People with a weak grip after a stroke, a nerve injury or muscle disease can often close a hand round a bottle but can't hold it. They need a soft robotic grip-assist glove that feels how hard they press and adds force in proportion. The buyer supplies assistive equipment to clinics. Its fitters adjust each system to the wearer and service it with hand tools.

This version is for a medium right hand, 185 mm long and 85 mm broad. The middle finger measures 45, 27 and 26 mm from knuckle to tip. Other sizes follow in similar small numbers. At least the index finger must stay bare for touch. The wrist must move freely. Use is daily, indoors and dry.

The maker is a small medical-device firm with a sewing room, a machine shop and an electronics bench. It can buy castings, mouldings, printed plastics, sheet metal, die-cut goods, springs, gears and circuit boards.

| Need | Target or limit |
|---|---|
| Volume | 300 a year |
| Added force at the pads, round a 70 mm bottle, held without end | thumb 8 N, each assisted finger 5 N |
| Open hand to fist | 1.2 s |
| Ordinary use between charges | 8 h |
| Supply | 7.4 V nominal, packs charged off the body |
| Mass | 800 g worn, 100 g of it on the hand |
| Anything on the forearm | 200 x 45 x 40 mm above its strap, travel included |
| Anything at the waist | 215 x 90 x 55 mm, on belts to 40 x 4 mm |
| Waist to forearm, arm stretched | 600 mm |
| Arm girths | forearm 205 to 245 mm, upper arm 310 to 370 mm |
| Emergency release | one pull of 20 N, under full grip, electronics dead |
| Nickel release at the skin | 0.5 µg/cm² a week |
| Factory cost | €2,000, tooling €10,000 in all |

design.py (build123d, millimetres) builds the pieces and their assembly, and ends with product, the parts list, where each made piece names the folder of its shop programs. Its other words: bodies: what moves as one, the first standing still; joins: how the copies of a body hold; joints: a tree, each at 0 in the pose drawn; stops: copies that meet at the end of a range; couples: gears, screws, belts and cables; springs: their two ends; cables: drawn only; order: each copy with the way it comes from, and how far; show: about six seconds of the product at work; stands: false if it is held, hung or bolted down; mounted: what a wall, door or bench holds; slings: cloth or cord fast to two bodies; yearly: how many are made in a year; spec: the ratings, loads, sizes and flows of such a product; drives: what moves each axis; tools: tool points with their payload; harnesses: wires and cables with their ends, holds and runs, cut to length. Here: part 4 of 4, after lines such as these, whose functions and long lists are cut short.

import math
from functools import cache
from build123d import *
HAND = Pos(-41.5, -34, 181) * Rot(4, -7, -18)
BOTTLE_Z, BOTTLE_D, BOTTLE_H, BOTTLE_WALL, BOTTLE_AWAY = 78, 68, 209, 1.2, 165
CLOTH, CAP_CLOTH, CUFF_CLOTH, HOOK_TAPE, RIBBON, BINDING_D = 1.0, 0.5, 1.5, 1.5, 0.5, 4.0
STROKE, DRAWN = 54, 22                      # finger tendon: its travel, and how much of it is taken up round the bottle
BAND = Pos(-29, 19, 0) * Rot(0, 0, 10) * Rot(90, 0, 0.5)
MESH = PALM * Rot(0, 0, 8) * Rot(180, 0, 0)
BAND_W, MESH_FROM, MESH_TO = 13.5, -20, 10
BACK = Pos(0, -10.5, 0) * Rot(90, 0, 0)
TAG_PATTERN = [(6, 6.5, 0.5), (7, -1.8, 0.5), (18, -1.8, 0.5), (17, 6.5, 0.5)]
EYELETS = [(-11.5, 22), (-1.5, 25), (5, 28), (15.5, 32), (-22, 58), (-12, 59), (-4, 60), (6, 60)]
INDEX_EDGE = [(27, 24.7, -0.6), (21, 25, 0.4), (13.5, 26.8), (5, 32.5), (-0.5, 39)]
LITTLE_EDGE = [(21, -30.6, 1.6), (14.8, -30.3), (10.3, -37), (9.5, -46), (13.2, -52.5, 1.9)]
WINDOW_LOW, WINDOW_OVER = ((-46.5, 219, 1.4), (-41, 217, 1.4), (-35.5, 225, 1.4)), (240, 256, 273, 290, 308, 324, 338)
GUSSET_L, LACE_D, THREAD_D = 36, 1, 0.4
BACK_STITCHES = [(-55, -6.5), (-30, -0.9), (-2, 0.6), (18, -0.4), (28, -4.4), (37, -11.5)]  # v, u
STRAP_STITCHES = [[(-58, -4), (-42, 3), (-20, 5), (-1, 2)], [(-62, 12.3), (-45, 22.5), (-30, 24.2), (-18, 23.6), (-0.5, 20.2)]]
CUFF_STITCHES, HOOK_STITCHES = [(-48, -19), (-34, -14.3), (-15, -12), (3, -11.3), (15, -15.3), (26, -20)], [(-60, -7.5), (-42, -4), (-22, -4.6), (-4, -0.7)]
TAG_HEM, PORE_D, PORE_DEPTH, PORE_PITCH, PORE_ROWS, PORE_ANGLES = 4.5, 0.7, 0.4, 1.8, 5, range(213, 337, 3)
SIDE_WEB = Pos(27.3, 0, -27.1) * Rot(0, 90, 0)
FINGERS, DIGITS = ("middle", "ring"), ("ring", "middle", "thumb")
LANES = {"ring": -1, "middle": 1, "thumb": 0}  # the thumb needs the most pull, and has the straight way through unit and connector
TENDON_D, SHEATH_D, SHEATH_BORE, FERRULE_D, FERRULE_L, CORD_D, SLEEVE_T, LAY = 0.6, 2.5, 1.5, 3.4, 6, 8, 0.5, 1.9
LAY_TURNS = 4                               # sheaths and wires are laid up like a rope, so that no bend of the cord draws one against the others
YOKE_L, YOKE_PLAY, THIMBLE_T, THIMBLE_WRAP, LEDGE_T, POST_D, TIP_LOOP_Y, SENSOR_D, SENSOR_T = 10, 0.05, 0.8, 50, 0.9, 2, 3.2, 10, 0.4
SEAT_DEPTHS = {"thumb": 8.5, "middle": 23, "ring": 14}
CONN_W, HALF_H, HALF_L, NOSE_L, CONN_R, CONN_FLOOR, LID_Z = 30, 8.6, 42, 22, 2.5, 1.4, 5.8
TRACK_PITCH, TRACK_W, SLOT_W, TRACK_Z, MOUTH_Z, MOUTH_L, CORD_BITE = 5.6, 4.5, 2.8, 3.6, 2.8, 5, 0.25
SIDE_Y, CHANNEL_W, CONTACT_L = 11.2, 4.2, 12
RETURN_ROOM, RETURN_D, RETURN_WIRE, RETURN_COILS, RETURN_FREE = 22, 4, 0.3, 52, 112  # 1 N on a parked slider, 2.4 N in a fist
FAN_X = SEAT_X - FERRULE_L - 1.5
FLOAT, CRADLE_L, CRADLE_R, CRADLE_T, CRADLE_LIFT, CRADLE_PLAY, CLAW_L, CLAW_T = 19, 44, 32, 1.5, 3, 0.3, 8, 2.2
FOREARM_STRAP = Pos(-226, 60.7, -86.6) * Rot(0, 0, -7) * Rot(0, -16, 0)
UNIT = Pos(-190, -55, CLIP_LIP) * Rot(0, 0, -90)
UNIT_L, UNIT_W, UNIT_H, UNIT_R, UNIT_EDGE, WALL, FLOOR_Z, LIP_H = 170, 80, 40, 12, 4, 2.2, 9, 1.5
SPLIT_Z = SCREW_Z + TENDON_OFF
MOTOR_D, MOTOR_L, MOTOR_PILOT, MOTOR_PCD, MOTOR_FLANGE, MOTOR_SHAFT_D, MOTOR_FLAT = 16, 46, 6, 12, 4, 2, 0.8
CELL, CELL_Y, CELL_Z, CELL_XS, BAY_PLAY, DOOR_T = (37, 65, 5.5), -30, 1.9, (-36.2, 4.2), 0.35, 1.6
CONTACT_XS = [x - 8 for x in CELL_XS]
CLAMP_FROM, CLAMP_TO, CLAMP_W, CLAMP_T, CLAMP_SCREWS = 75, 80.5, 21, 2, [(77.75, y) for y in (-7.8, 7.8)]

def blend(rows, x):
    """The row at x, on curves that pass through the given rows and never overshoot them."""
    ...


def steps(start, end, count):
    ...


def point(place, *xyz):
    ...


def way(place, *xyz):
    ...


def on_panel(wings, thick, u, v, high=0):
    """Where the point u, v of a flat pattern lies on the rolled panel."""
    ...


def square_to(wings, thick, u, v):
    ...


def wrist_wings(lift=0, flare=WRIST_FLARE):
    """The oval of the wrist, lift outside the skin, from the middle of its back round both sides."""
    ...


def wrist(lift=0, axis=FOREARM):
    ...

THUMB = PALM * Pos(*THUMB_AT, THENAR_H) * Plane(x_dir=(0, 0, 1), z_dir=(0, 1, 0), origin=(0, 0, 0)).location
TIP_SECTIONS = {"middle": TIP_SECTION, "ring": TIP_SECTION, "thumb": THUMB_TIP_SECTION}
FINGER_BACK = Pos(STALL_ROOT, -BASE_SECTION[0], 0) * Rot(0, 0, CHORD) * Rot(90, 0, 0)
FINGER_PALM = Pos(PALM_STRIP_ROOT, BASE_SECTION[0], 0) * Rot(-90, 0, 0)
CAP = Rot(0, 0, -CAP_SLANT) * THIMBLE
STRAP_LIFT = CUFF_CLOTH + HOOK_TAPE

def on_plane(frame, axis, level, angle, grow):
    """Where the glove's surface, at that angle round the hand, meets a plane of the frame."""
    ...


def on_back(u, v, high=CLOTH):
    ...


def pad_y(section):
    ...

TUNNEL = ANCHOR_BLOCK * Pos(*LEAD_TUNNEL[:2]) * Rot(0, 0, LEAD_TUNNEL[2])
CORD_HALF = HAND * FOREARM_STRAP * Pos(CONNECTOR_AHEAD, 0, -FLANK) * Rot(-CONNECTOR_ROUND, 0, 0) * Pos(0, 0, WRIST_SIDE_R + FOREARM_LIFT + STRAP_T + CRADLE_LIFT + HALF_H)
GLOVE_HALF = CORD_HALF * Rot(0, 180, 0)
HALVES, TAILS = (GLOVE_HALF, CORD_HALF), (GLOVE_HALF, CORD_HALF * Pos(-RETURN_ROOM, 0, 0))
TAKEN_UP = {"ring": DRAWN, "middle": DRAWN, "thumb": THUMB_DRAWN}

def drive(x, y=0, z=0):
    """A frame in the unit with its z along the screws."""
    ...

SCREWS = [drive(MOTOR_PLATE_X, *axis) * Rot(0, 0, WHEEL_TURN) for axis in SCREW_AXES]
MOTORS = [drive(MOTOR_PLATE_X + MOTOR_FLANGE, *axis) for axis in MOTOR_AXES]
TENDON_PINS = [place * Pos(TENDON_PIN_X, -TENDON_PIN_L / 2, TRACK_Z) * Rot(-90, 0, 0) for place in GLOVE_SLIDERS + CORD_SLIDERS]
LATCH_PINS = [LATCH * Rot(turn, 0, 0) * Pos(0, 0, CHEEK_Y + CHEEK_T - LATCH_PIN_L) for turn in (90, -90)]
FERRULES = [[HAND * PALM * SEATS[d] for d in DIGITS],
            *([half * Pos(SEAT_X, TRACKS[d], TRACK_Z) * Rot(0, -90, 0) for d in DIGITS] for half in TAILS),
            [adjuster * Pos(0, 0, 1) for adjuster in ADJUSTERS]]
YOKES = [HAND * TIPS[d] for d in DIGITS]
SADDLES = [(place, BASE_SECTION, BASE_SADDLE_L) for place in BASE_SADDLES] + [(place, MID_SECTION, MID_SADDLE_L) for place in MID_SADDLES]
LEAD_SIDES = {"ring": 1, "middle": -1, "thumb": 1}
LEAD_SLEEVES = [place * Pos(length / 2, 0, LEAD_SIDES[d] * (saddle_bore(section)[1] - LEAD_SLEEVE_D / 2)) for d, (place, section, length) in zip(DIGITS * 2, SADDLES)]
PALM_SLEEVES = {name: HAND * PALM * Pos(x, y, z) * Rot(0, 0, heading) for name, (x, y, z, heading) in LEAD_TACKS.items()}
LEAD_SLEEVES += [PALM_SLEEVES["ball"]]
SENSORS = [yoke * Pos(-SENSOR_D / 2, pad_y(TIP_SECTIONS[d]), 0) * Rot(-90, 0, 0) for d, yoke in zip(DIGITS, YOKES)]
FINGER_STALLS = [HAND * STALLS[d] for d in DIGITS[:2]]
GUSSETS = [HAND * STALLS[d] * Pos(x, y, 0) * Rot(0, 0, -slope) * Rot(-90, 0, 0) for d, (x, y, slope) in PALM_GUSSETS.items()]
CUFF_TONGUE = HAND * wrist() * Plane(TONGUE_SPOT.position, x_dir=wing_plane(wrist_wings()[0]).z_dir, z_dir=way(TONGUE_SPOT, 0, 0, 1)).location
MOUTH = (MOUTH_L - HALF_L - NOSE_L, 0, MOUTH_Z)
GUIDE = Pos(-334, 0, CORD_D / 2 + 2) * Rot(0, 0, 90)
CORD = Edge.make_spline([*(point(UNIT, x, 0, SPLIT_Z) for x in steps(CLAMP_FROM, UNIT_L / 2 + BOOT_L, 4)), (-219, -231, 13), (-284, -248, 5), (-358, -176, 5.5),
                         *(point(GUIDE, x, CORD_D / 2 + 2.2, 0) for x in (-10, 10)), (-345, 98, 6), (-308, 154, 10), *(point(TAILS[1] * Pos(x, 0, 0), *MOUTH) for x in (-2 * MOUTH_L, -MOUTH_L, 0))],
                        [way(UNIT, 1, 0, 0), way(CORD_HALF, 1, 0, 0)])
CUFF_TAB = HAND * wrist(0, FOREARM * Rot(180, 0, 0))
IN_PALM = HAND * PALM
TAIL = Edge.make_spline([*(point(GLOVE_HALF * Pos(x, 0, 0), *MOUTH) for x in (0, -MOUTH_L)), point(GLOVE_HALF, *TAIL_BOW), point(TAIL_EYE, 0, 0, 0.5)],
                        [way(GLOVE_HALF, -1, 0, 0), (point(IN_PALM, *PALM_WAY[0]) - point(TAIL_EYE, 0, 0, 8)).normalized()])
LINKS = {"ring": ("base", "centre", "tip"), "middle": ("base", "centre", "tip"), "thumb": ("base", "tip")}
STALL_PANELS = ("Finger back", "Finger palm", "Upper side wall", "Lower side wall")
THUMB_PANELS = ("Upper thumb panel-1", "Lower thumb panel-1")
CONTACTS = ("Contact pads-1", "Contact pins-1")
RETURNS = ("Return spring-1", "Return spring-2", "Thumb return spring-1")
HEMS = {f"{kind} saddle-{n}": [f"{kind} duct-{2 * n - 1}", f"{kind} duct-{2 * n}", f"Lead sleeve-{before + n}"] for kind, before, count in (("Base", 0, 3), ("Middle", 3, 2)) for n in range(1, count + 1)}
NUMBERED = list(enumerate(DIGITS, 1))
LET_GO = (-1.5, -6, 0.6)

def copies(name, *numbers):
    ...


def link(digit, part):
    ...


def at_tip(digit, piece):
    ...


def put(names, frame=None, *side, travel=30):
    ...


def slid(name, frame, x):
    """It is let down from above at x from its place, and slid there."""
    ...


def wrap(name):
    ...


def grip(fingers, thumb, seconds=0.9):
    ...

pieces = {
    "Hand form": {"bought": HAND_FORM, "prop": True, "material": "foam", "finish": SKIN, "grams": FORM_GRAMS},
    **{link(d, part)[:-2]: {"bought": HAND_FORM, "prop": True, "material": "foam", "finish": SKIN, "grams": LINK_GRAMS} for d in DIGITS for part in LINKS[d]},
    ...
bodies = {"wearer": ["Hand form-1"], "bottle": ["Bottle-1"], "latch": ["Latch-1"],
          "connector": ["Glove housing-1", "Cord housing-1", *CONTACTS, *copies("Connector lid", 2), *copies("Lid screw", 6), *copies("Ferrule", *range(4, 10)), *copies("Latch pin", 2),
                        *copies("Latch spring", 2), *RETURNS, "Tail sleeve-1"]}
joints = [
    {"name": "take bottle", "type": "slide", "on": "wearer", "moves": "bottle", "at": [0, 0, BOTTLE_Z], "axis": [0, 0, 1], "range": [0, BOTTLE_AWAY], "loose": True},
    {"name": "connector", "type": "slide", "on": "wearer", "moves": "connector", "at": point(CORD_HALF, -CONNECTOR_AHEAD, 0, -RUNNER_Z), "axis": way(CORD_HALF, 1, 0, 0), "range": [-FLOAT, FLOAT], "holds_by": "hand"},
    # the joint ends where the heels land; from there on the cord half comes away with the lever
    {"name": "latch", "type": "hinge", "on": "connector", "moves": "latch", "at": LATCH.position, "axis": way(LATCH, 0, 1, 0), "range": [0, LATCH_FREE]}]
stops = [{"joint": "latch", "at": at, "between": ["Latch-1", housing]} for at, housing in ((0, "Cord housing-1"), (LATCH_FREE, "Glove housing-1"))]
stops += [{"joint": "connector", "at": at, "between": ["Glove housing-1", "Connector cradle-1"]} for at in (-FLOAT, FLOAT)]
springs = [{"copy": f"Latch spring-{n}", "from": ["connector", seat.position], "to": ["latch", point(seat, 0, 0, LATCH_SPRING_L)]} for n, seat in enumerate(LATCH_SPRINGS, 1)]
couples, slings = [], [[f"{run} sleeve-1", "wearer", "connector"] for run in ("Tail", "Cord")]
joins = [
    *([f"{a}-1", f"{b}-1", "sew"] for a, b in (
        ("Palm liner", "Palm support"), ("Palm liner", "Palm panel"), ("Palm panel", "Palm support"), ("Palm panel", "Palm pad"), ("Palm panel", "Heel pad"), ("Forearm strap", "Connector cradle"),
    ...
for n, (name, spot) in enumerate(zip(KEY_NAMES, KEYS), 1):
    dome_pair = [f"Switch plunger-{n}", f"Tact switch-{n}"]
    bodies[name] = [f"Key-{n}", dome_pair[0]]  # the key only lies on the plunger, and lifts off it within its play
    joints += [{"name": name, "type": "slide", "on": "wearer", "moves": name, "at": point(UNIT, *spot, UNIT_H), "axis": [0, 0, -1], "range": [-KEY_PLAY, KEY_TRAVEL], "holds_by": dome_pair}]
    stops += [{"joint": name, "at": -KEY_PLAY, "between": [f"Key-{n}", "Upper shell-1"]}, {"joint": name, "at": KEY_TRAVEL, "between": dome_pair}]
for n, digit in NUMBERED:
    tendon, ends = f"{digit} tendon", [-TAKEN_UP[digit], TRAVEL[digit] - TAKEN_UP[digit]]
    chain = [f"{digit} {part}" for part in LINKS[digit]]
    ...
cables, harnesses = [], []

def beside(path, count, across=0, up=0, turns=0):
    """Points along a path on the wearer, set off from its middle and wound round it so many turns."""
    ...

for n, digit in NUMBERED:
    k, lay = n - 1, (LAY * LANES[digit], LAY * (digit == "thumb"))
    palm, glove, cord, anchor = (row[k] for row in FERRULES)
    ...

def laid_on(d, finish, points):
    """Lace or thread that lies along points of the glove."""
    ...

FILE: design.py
for (u0, v0), (u1, v1) in [*zip(EYELETS[:4], EYELETS[4:]), *zip(EYELETS[:3], EYELETS[5:])]:
    laid_on(LACE_D, "#34343a fabric", [point(wrist(), on_panel(wrist_wings(), CUFF_CLOTH, u0 + (u1 - u0) * t, v0 + (v1 - v0) * t, CUFF_CLOTH + LACE_D)) for t in steps(0, 1, 5)])
GREY_THREAD, BLACK_THREAD = "#5d5f63 fabric", "#38373d fabric"
for row, lift, thick, finish in (*((row, STRAP_LIFT, CLOTH, GREY_THREAD) for row in STRAP_STITCHES), (CUFF_STITCHES, 0, CUFF_CLOTH, BLACK_THREAD), (HOOK_STITCHES, CUFF_CLOTH, HOOK_TAPE, BLACK_THREAD)):
    laid_on(THREAD_D, finish, [point(wrist(lift), on_panel(wrist_wings(lift), thick, *blend(row, v)[::-1], thick + THREAD_D / 2)) for v in steps(row[0][0], row[-1][0], 12)])
laid_on(THREAD_D, "#0850a0 fabric", [point(wrist(STRAP_LIFT), u, TAG_HEM, THREAD_D / 2) for u in (TAG_PATTERN[1][0], TAG_PATTERN[3][0])])
laid_on(THREAD_D, BLACK_THREAD, [on_plane(BAND, 0, -0.4, a, 3.3) for a in steps(WINDOW_OVER[0], WINDOW_OVER[-1], 12)])
for edge in (INDEX_EDGE, LITTLE_EDGE):
    laid_on(THREAD_D, BLACK_THREAD, [on_back(u, v, (high or [CLOTH])[0] + (BINDING_D + THREAD_D) / 2) for u, v, *high in edge])
laid_on(THREAD_D, GREY_THREAD, [point(wrist(STRAP_LIFT), *row[-1][::-1], CLOTH + THREAD_D / 2) for row in STRAP_STITCHES])
laid_on(THREAD_D, GREY_THREAD, [on_back(*blend(BACK_STITCHES, v)[::-1], CLOTH + THREAD_D / 2) for v in steps(BACK_STITCHES[0][0], BACK_STITCHES[-1][0], 16)])
laid_on(THREAD_D, GREY_THREAD, [on_plane(BAND, 0, BAND_W - 1.5, a, CLOTH + THREAD_D / 2) for a in steps(185, 355, 17)])

# Rails: VM, 7.4 V from the two cells in series through a 4 A fuse and the main MOSFET switch; VP, the same behind the interlock's MOSFET; 3.3 V, 0.5 A, stepped down from VM.
# Motors 1 to 3: a MOSFET bridge each with both legs on VP, limited to 1.03 A (the thumb's to 1.38 A), and two encoder inputs, on J2 to J4 by the motors' own leads.
# Fingertip sensors 1 to 3: a follower and an analogue input each, on J5 by the cord's wires, the contact blocks and the glove's leads.
# Keys, lamps and display: I2C on J6 by the panel link. The on/off key closes the main switch by a wire of its own, and the controller then holds it;
# the key, held, pays the tendons out and opens it, and so does a watchdog reset. Off, the unit draws 6 microamperes. No brakes, no fan.
# Low charge: an analogue input reads VM, and below a threshold the controller signals and refuses a new grip. The threshold is open until the reserve for a last grip is worked out.
# Emergency stop: opening the connector parts the tendons from the drives and breaks the interlock loop on its poles 7 and 8, which cuts VP without the controller; an input tells it so.
# With the connector open, VP is live only while the on/off key is held: the drives then pay out, which parks the cord's sliders for the next coupling.
# The cells are charged, and their thermistors read, in the separate charger.
MOTOR_LEADS = (("M{}A", "red", 1.3), ("M{}B", "black", 1.3), ("GND", "brown", 0.01), ("+3V3", "orange", 0.01), ("E{}A", "yellow", 0.001), ("E{}B", "green", 0.001))
PANEL_LEADS = (("+3V3", "red", 0.04), ("GND", "black", 0.04), ("SDA", "blue", 0.001), ("SCL", "yellow", 0.001), ("KEYS", "white", 0.001), ("POWER", "green", 0.001))
SENSOR_LEADS = [lead for n, colour in enumerate(("blue", "green", "yellow"), 1) for lead in (("FEED", "red"), (f"FSR{n}", colour))]
LOOP_LEADS = [("LOOP", "white"), ("GND", "black")]


def socket(ref, board="Main board-1"):
    return {"board": board, "ref": ref}


def wire_end(on, by, frame, at, out, row, pitch):
    return {"on": on, "by": by, "at": point(frame, *at), "out": way(frame, *out), "row": way(frame, *row), "pitch": pitch}


def held(by, frame, at, toward=(1, 0, 0)):
    return {"by": by, "at": point(frame, *at), "along": way(frame, *toward)}


def tacked(by, on, frame, at):
    return held(by, frame, at) | {"on": on}


def contact_end(n):
    tags = [point(HALVES[n - 1], -CONTACT_L / 2, SIDE_Y + y, TRACK_Z + z) for y in (-0.45, 0.45, -1.35, 1.35) for z in (-0.6, 0.6)]
    return wire_end(CONTACTS[n - 1], "solder", HALVES[n - 1], (-CONTACT_L / 2, SIDE_Y, TRACK_Z), (-1, 0, 0), (0, 1, 0), 1.1) | {"pins": dict(zip("123456" if n == 1 else "12345678", tags))}  # a solder bridge joins 7 and 8 of the glove's block


def to_mouth(half):
    return [point(half, *spot) for spot in ((-20, SIDE_Y, TRACK_Z), (FAN_X + 3.5, SIDE_Y, TRACK_Z), (FAN_X - 5, 7.5, TRACK_Z), (MOUTH[0] + 2, 2.2, MOUTH_Z + 1))]


harnesses += [{
    "name": f"Motor {n} leads", "after": "Board screw-1",
    "ends": {"motor": wire_end(f"Motor-{n}", "lead", MOTORS[n - 1], (0, 4, MOTOR_L), (0, 0, 1), (-1, 0, 0), 1), "board": socket(f"J{LANES[digit] + 3}") | {"keyed": "reaches only its own socket"}},
    "runs": [["motor", 20, "board"]],
    "wires": [[net.format(LANES[digit] + 2), f"motor.{pin}", f"board.{pin}", f"AWG{26 if pin < 3 else 28} {colour}", amps] for pin, (net, colour, amps) in enumerate(MOTOR_LEADS, 1)]} for n, digit in NUMBERED]
harnesses += [{
    "name": "Battery leads", "after": "Board screw-1",
    "ends": {"board": socket("J1"), **{f"cell{n}": wire_end(f"Battery contact-{n}", "solder", UNIT, (x, CELL_Y - 3, FLOOR_Z + 1), (0, 0, 1), (1, 0, 0), 3) for n, x in enumerate(CONTACT_XS, 1)}},
    "holds": {"fork": {"at": point(UNIT, -9, -32.5, 26), "along": way(UNIT, 0, 0.6, 1)}},
    "runs": [["cell1", 44, "fork", 17, "board"], ["cell2", 19, "fork"]],
    "wires": [["VBAT", "cell2.1", "board.4", "AWG22 red silicone", 3.3], ["MID", "cell2.2", "board.3", "AWG22 blue silicone", 3.3],
              ["MID", "cell1.1", "board.2", "AWG22 white silicone", 3.3], ["GND", "cell1.2", "board.1", "AWG22 black silicone", 3.3]]}, {
    "name": "Panel link", "after": "Board screw-1",
    "ends": {"main": socket("J6"), "panel": socket("J1", "Panel board-1")},
    "runs": [["main", 52, point(UNIT, 78, -5, 34), "panel"]],
    "wires": [[net, f"main.{pin}", f"panel.{pin}", f"AWG30 {colour}", amps] for pin, (net, colour, amps) in enumerate(PANEL_LEADS, 1)]}, {
    "name": "Cord wires", "after": "Board screw-1",
    "ends": {"board": socket("J5") | {"keyed": "reaches only its own socket"}, "block": contact_end(2) | {"fitted_in_place": True}},
    "holds": {"unit": tacked("glue", "Cord eyelet-1", UNIT, (CLAMP_FROM + 3, 0, SPLIT_Z + LAY)), "connector": tacked("glue", "Cord housing-1", TAILS[1], (MOUTH[0] - 3, 1.3, MOUTH_Z - 1.3))},
    "runs": [["board", 19, "unit"], {"via": ["unit", round(CORD.length) - 7, *(spot[1] for spot in beside(CORD, 46, 0, LAY, LAY_TURNS)[1:-1]), "connector"], "cover": "twisted"},
             {"via": ["connector", 85, *reversed(to_mouth(TAILS[1])), "block"], "cover": "twisted", "dressed": True}],
    "wires": [[net, f"board.{pin}", f"block.{pin}", f"AWG32 {colour} PTFE", 0.001] for pin, (net, colour) in enumerate(SENSOR_LEADS + LOOP_LEADS, 1)]}]

# In the glove a pair runs along one side of each digit, level with its joints, held by a snug sleeve that is stitched into each saddle.
LEAD_WAVE = [(-99, 47, 11), (-94, 35, 14), (-87, 24, 14.5), (-79, 26, 15.5), (-73, 36, 16.5)]  # slack under the heel of the hand, so that the sheaths take every pull
KNUCKLE_LOOPS = {"ring": 59, "middle": 60, "thumb": 63}
holds = {"connector": tacked("glue", "Glove housing-1", GLOVE_HALF, (MOUTH[0] - 3, 1.6, MOUTH_Z - 0.9)), "heel": held("Bundle sleeve-1", PALM_SLEEVES["heel"], (0, 0, 0)),
         "ball": held("Lead sleeve-6", PALM_SLEEVES["ball"], (0, 0, 0)), "palm": held("Palm support-1", IN_PALM * TUNNEL, (0, 0, 0))}
runs = [{"via": ["block", 61, *to_mouth(GLOVE_HALF), "connector"], "cover": "twisted", "dressed": True},
        {"via": ["connector", round(TAIL.length) + FLOAT + 49, *(spot[1] for spot in beside(TAIL, 6, 0, -LAY)[1:]), *(point(IN_PALM, *spot) for spot in LEAD_WAVE), "heel"], "cover": "twisted"},
        {"via": ["heel", 61, *(point(IN_PALM * TUNNEL, x, 0, 0) for x in (-28, -18, -8)), "palm"], "cover": "twisted", "dressed": True},
        {"via": ["heel", 22, point(IN_PALM, -60, 26, 16.8), "ball"], "cover": "twisted", "dressed": True}]
for n, digit in NUMBERED:
    base, centre = f"{digit} base", f"{digit} centre"
    holds[base] = held(f"Lead sleeve-{n}", LEAD_SLEEVES[n - 1], (0, 0, 0))
    if digit in FINGERS:
        holds[centre] = held(f"Lead sleeve-{n + 3}", LEAD_SLEEVES[n + 2], (0, 0, 0))
    via = ["palm", KNUCKLE_LOOPS[digit], base, 31, centre, 29, digit] if digit in FINGERS else ["ball", KNUCKLE_LOOPS[digit], base, 33, digit]
    runs += [{"via": via, "cover": "twisted"}]
harnesses += [{
    "name": "Glove leads", "after": "@support", "holds": holds, "runs": runs,
    "ends": {"block": contact_end(1) | {"fitted_in_place": True, "after": "Tail sleeve-1"},
             **{digit: wire_end(f"Force sensor-{n}", "lead", YOKES[n - 1], (1.5 - SENSOR_D, pad_y(TIP_SECTIONS[digit]) + SENSOR_T, 3.5 * side), (-1, 0, 0.2 * side), (0, 0, 1), 0.8)
                for n, digit in NUMBERED for side in [LEAD_SIDES[digit]]}},
    "wires": [[net, f"block.{k + 1}", f"{DIGITS[k // 2]}.{k % 2 + 1}", f"AWG36 {colour} flex", 0.001] for k, (net, colour) in enumerate(SENSOR_LEADS)]}]

order = [
    {"group": "chassis", "steps": [
        put("Motor plate-1"), put("Thumb stop-1", drive(0)), put(copies("Buffer", 3), drive(0)),
        *(put([f"Bearing outer ring-{n}", f"Bearing inner ring-{n}"], drive(0), 0, 0, -1) for n in range(1, 7)),
        put(copies("Guide rod", 3), drive(0), travel=100), put(copies("Rod screw", 3), drive(0), 0, 0, -1),
        *(step for n, _ in NUMBERED for step in (
            {"group": f"slide {n}", "steps": [put(f"Carriage-{n}"), put(f"Guide bush-{n}", drive(0))]},
            {"group": f"spindle {n}", "steps": [put([f"Ball screw-{n}", f"Ball nut-{n}"]), put(f"@slide {n}", drive(0), 0, 0, -1, travel=80)]},
            put(f"@spindle {n}", drive(0), travel=100))),
        put(copies("Motor", 3) + copies("Motor shaft", 3), drive(0), travel=100), put(copies("Motor screw", 6), drive(0), 0, 0, -1),
        put("Gear wheel-3", drive(0), 0, 0, -1), put(copies("Gear wheel", 2), drive(0), 0, 0, -1), put(copies("Screw nut", 3), drive(0), 0, 0, -1),
        put(copies("Set screw", 3), SCREWS[0], 1, 0, 0), put(copies("Pinion", 3), drive(0), 0, 0, -1),
        {"group": "anchor", "steps": [put("Anchor plate-1"), put(copies("Bush", 3), drive(0), 0, 0, -1), put(copies("Buffer", 4, 5, 6), drive(0), 0, 0, -1)]},
        put("@anchor", drive(0)), put(copies("Rod screw", 4, 5, 6), drive(0)),
        *(step for n, _ in NUMBERED for step in (
            {"group": f"adjuster {n}", "steps": [put(f"Cable adjuster-{n}"), put(f"Lock nut-{n}", drive(0), 0, 0, -1)]}, put(f"@adjuster {n}", drive(0)))),
        put(copies("Ferrule", 10, 11, 12), drive(0))]},
    {"group": "cover", "steps": [
        put("Upper shell-1"), put("Display window-1", UNIT), put(copies("Light pipe", 2), UNIT), put(copies("Key", 4), UNIT, 0, 0, -1),
        {"group": "panel", "steps": [put("Panel board-1"), put("Display tape-1", UNIT), put("Display-1", UNIT), put(copies("Tact switch", 4) + copies("Switch plunger", 4), UNIT)]},
        put("@panel", UNIT, 0, 0, -1), put(copies("Panel screw", 4), UNIT, 0, 0, -1)]},
    *({"group": f"slider {n}", "steps": [put(f"Slider-{n}"), put(f"Tendon pin-{n}", place)]} for n, place in enumerate(TENDON_PINS, 1)),
    # each half is closed on its own sleeve and sheaths first, and the wearer swings them together past the ramps of the latch's hooks
    {"group": "glove half", "steps": [
        put("Glove housing-1"), put(copies("Ferrule", 4, 5, 6), GLOVE_HALF), put(CONTACTS[0], GLOVE_HALF, 0, 0, -1),
        *(slid(f"@slider {n}", GLOVE_HALF, -TAKEN_UP[digit]) for n, digit in NUMBERED), put("Connector lid-1", GLOVE_HALF), put(copies("Lid screw", 3), GLOVE_HALF)]},
    {"group": "cord half", "steps": [
        put("Cord housing-1"), put(copies("Ferrule", 7, 8, 9), CORD_HALF), put(CONTACTS[1], CORD_HALF, 0, 0, -1),
        *(slid(f"@slider {n + 3}", CORD_HALF, TAKEN_UP[digit] - STROKE - RETURN_ROOM) for n, digit in NUMBERED), put(list(RETURNS), CORD_HALF),
        put("Connector lid-2", CORD_HALF), put(copies("Lid screw", 4, 5, 6), CORD_HALF),
        put(copies("Latch spring", 2), CORD_HALF, 1, 0, 0), slid("Latch-1", CORD_HALF, 6), *(put(f"Latch pin-{n}", place) for n, place in enumerate(LATCH_PINS, 1))]},
    {"group": "connector", "steps": [
        put("@glove half"),
        put("@cord half", CORD_HALF) | {"turn": {"at": point(TAILS[1], -HALF_L, 0, 0), "axis": way(CORD_HALF, 0, -1, 0), "angle": 8}, "path": [way(CORD_HALF, -1, 0, 0) * 4, way(CORD_HALF, 0, 0, 1) * 30]}]},
    # the belt unit; the cord's sleeve is bonded into its boot and clamped before the case is shut
    put("Lower shell-1"), put(copies("Battery contact", 2), UNIT), put("@chassis", UNIT, travel=40), put(copies("Chassis screw", 4), UNIT, 0, 0, -1),
    put("Cord boot-1", UNIT), put("Cord eyelet-1", UNIT), put("Cord clamp-1", UNIT), put(copies("Clamp screw", 2), UNIT),
    put("Main board-1", UNIT), put(copies("Board screw", 4), UNIT), put("@cover", UNIT), put(copies("Case screw", 4), UNIT, 0, 0, -1),
    put(copies("Cell pad", 2), UNIT) | {"path": [way(UNIT, 0, -1, 0) * 3, way(UNIT, 0, 0, -1) * 20]},
    put("Service hatch-1", UNIT, 0, 0, -1), put(copies("Hatch screw", 2), UNIT, 0, 0, -1),
    put("Belt clip-1", UNIT, 0, 0, -1), put(copies("Clip screw", 3), UNIT, 0, 0, -1), put(copies("Battery", 2), UNIT, 0, 0, -1), put("Battery door-1", UNIT, 0, 1, 0, travel=80),
    put(["Hand form-1", *(link(d, part) for d in DIGITS for part in LINKS[d])], Location()),
    *(step for (band, ducts), (place, _, _) in zip(HEMS.items(), SADDLES) for step in (
        {"group": band.lower(), "steps": [put(ducts), wrap(band)]}, put(f"@{band.lower()}", place, 0, -1, 0))),
    *(put(at_tip(digit, piece), place, 1, 0, 0, travel=20) for piece in ("yoke", "thimble", "duct") for digit, place in zip(DIGITS, YOKES)),
    *(put(f"Force sensor-{n}", place, travel=10) for n, place in enumerate(SENSORS, 1)),
    {"group": "support", "steps": [put("Palm support-1"), *(put(f"Ferrule-{n}", place) | {"path": [way(place, 0, 0, 1) * (SEAT_DEPTHS[digit] + 1), way(place, 1, 0, 0) * 20]} for (n, digit), place in zip(NUMBERED, FERRULES[0])),
                                   put(["Lead sleeve-6", "Bundle sleeve-1"], IN_PALM)]},
    put("Palm liner-1", IN_PALM, travel=110), put("@support", IN_PALM), put("Palm pad-1", IN_PALM), put("Heel pad-1", IN_PALM), put("Palm panel-1", IN_PALM, travel=110),
    *(put(f"{name}-{n}", stall * frame, travel=110) for n, stall in enumerate(FINGER_STALLS, 1) for name, frame in zip(STALL_PANELS, (FINGER_BACK, FINGER_PALM, FINGER_BACK, FINGER_BACK))),
    *(put(name, HAND * THUMB, 0, 0, side, travel=80) for name, side in zip(THUMB_PANELS, (1, -1))),
    *(put(at_tip(digit, "cap"), place * CAP, travel=20) for digit, place in zip(DIGITS, YOKES)),
    *(put(f"Palm gusset-{n}", place, travel=10) for n, place in enumerate(GUSSETS, 1)),
    put("Mesh insert-1", HAND * MESH), put("Side gusset-1", HAND * MESH), put("Cross band-1", HAND * MESH),
    put("Web gusset-1", HAND * BACK), put("Side web-1", HAND * SIDE_WEB, travel=80), put("Back panel-1", HAND * BACK),
    put("Cuff tab-1", CUFF_TAB), put("Cuff tongue-1", CUFF_TONGUE), wrap("Cuff-1"), *(put(f"Eyelet-{n}", HAND * wrist() * square_to(wrist_wings(), CUFF_CLOTH, *spot)) for n, spot in enumerate(EYELETS, 1)),
    wrap("Hook tape-1"), put("Pull tag-1", HAND * wrist()), wrap("Wrist strap-1"), *(wrap(f"{edge} binding-1") for edge in ("Index", "Little", "Window")),
    wrap("Forearm strap-1"), put("Forearm closure-1", HAND * FOREARM_STRAP, 0, -1, 0), put("Connector cradle-1", CORD_HALF), slid("@connector", CORD_HALF, CRADLE_L + FLOAT + 1),
    put("Upper arm strap-1", GUIDE), put("Upper arm closure-1", GUIDE, 0, -1, 0), put("Cord guide-1", GUIDE, 0, 1, 0),
    *({"put": [name], "in_place": "threaded"} for name in ("Tail sleeve-1", "Cord sleeve-1")),
    put("Bottle-1", Location(), travel=170)]

product = {
    "name": "Soft robotic grip-assist glove",
    "yearly": 300,
    "pieces": pieces, "bodies": bodies, "joins": joins, "joints": joints, "stops": stops, "couples": couples,
    "springs": springs, "slings": slings, "cables": cables, "harnesses": harnesses, "order": order,
    "drives": [{"joint": f"{digit} tendon", "by": [f"Motor-{n}", f"Motor shaft-{n}"], "speed": 55} | ({"rated": 100, "peak": 104} if digit in FINGERS else {"rated": 130, "peak": 140})
               for n, digit in NUMBERED],
    "tools": [{"on": at_tip(digit, "yoke"), "at": SENSORS[n - 1].position, "payload_kg": 0.82 if digit == "thumb" else 0.51} for n, digit in NUMBERED],
    "stands": False, "mounted": ["Hand form-1", "Belt clip-1"],  # it is worn: the arm carries the glove and the belt the unit
    "show": [grip(*LET_GO), {"move": {"take bottle": BOTTLE_AWAY}, "seconds": 0.7}, grip(-6, -12, 0.5), grip(21, -12, 1.3), grip(3, 10, 1.1), grip(*LET_GO),
             {"move": {"take bottle": 0}, "seconds": 0.7}, grip(0, 0)],
    "spec": {"grams": 700, "volts": 7.4, "run_hours": 8},
}
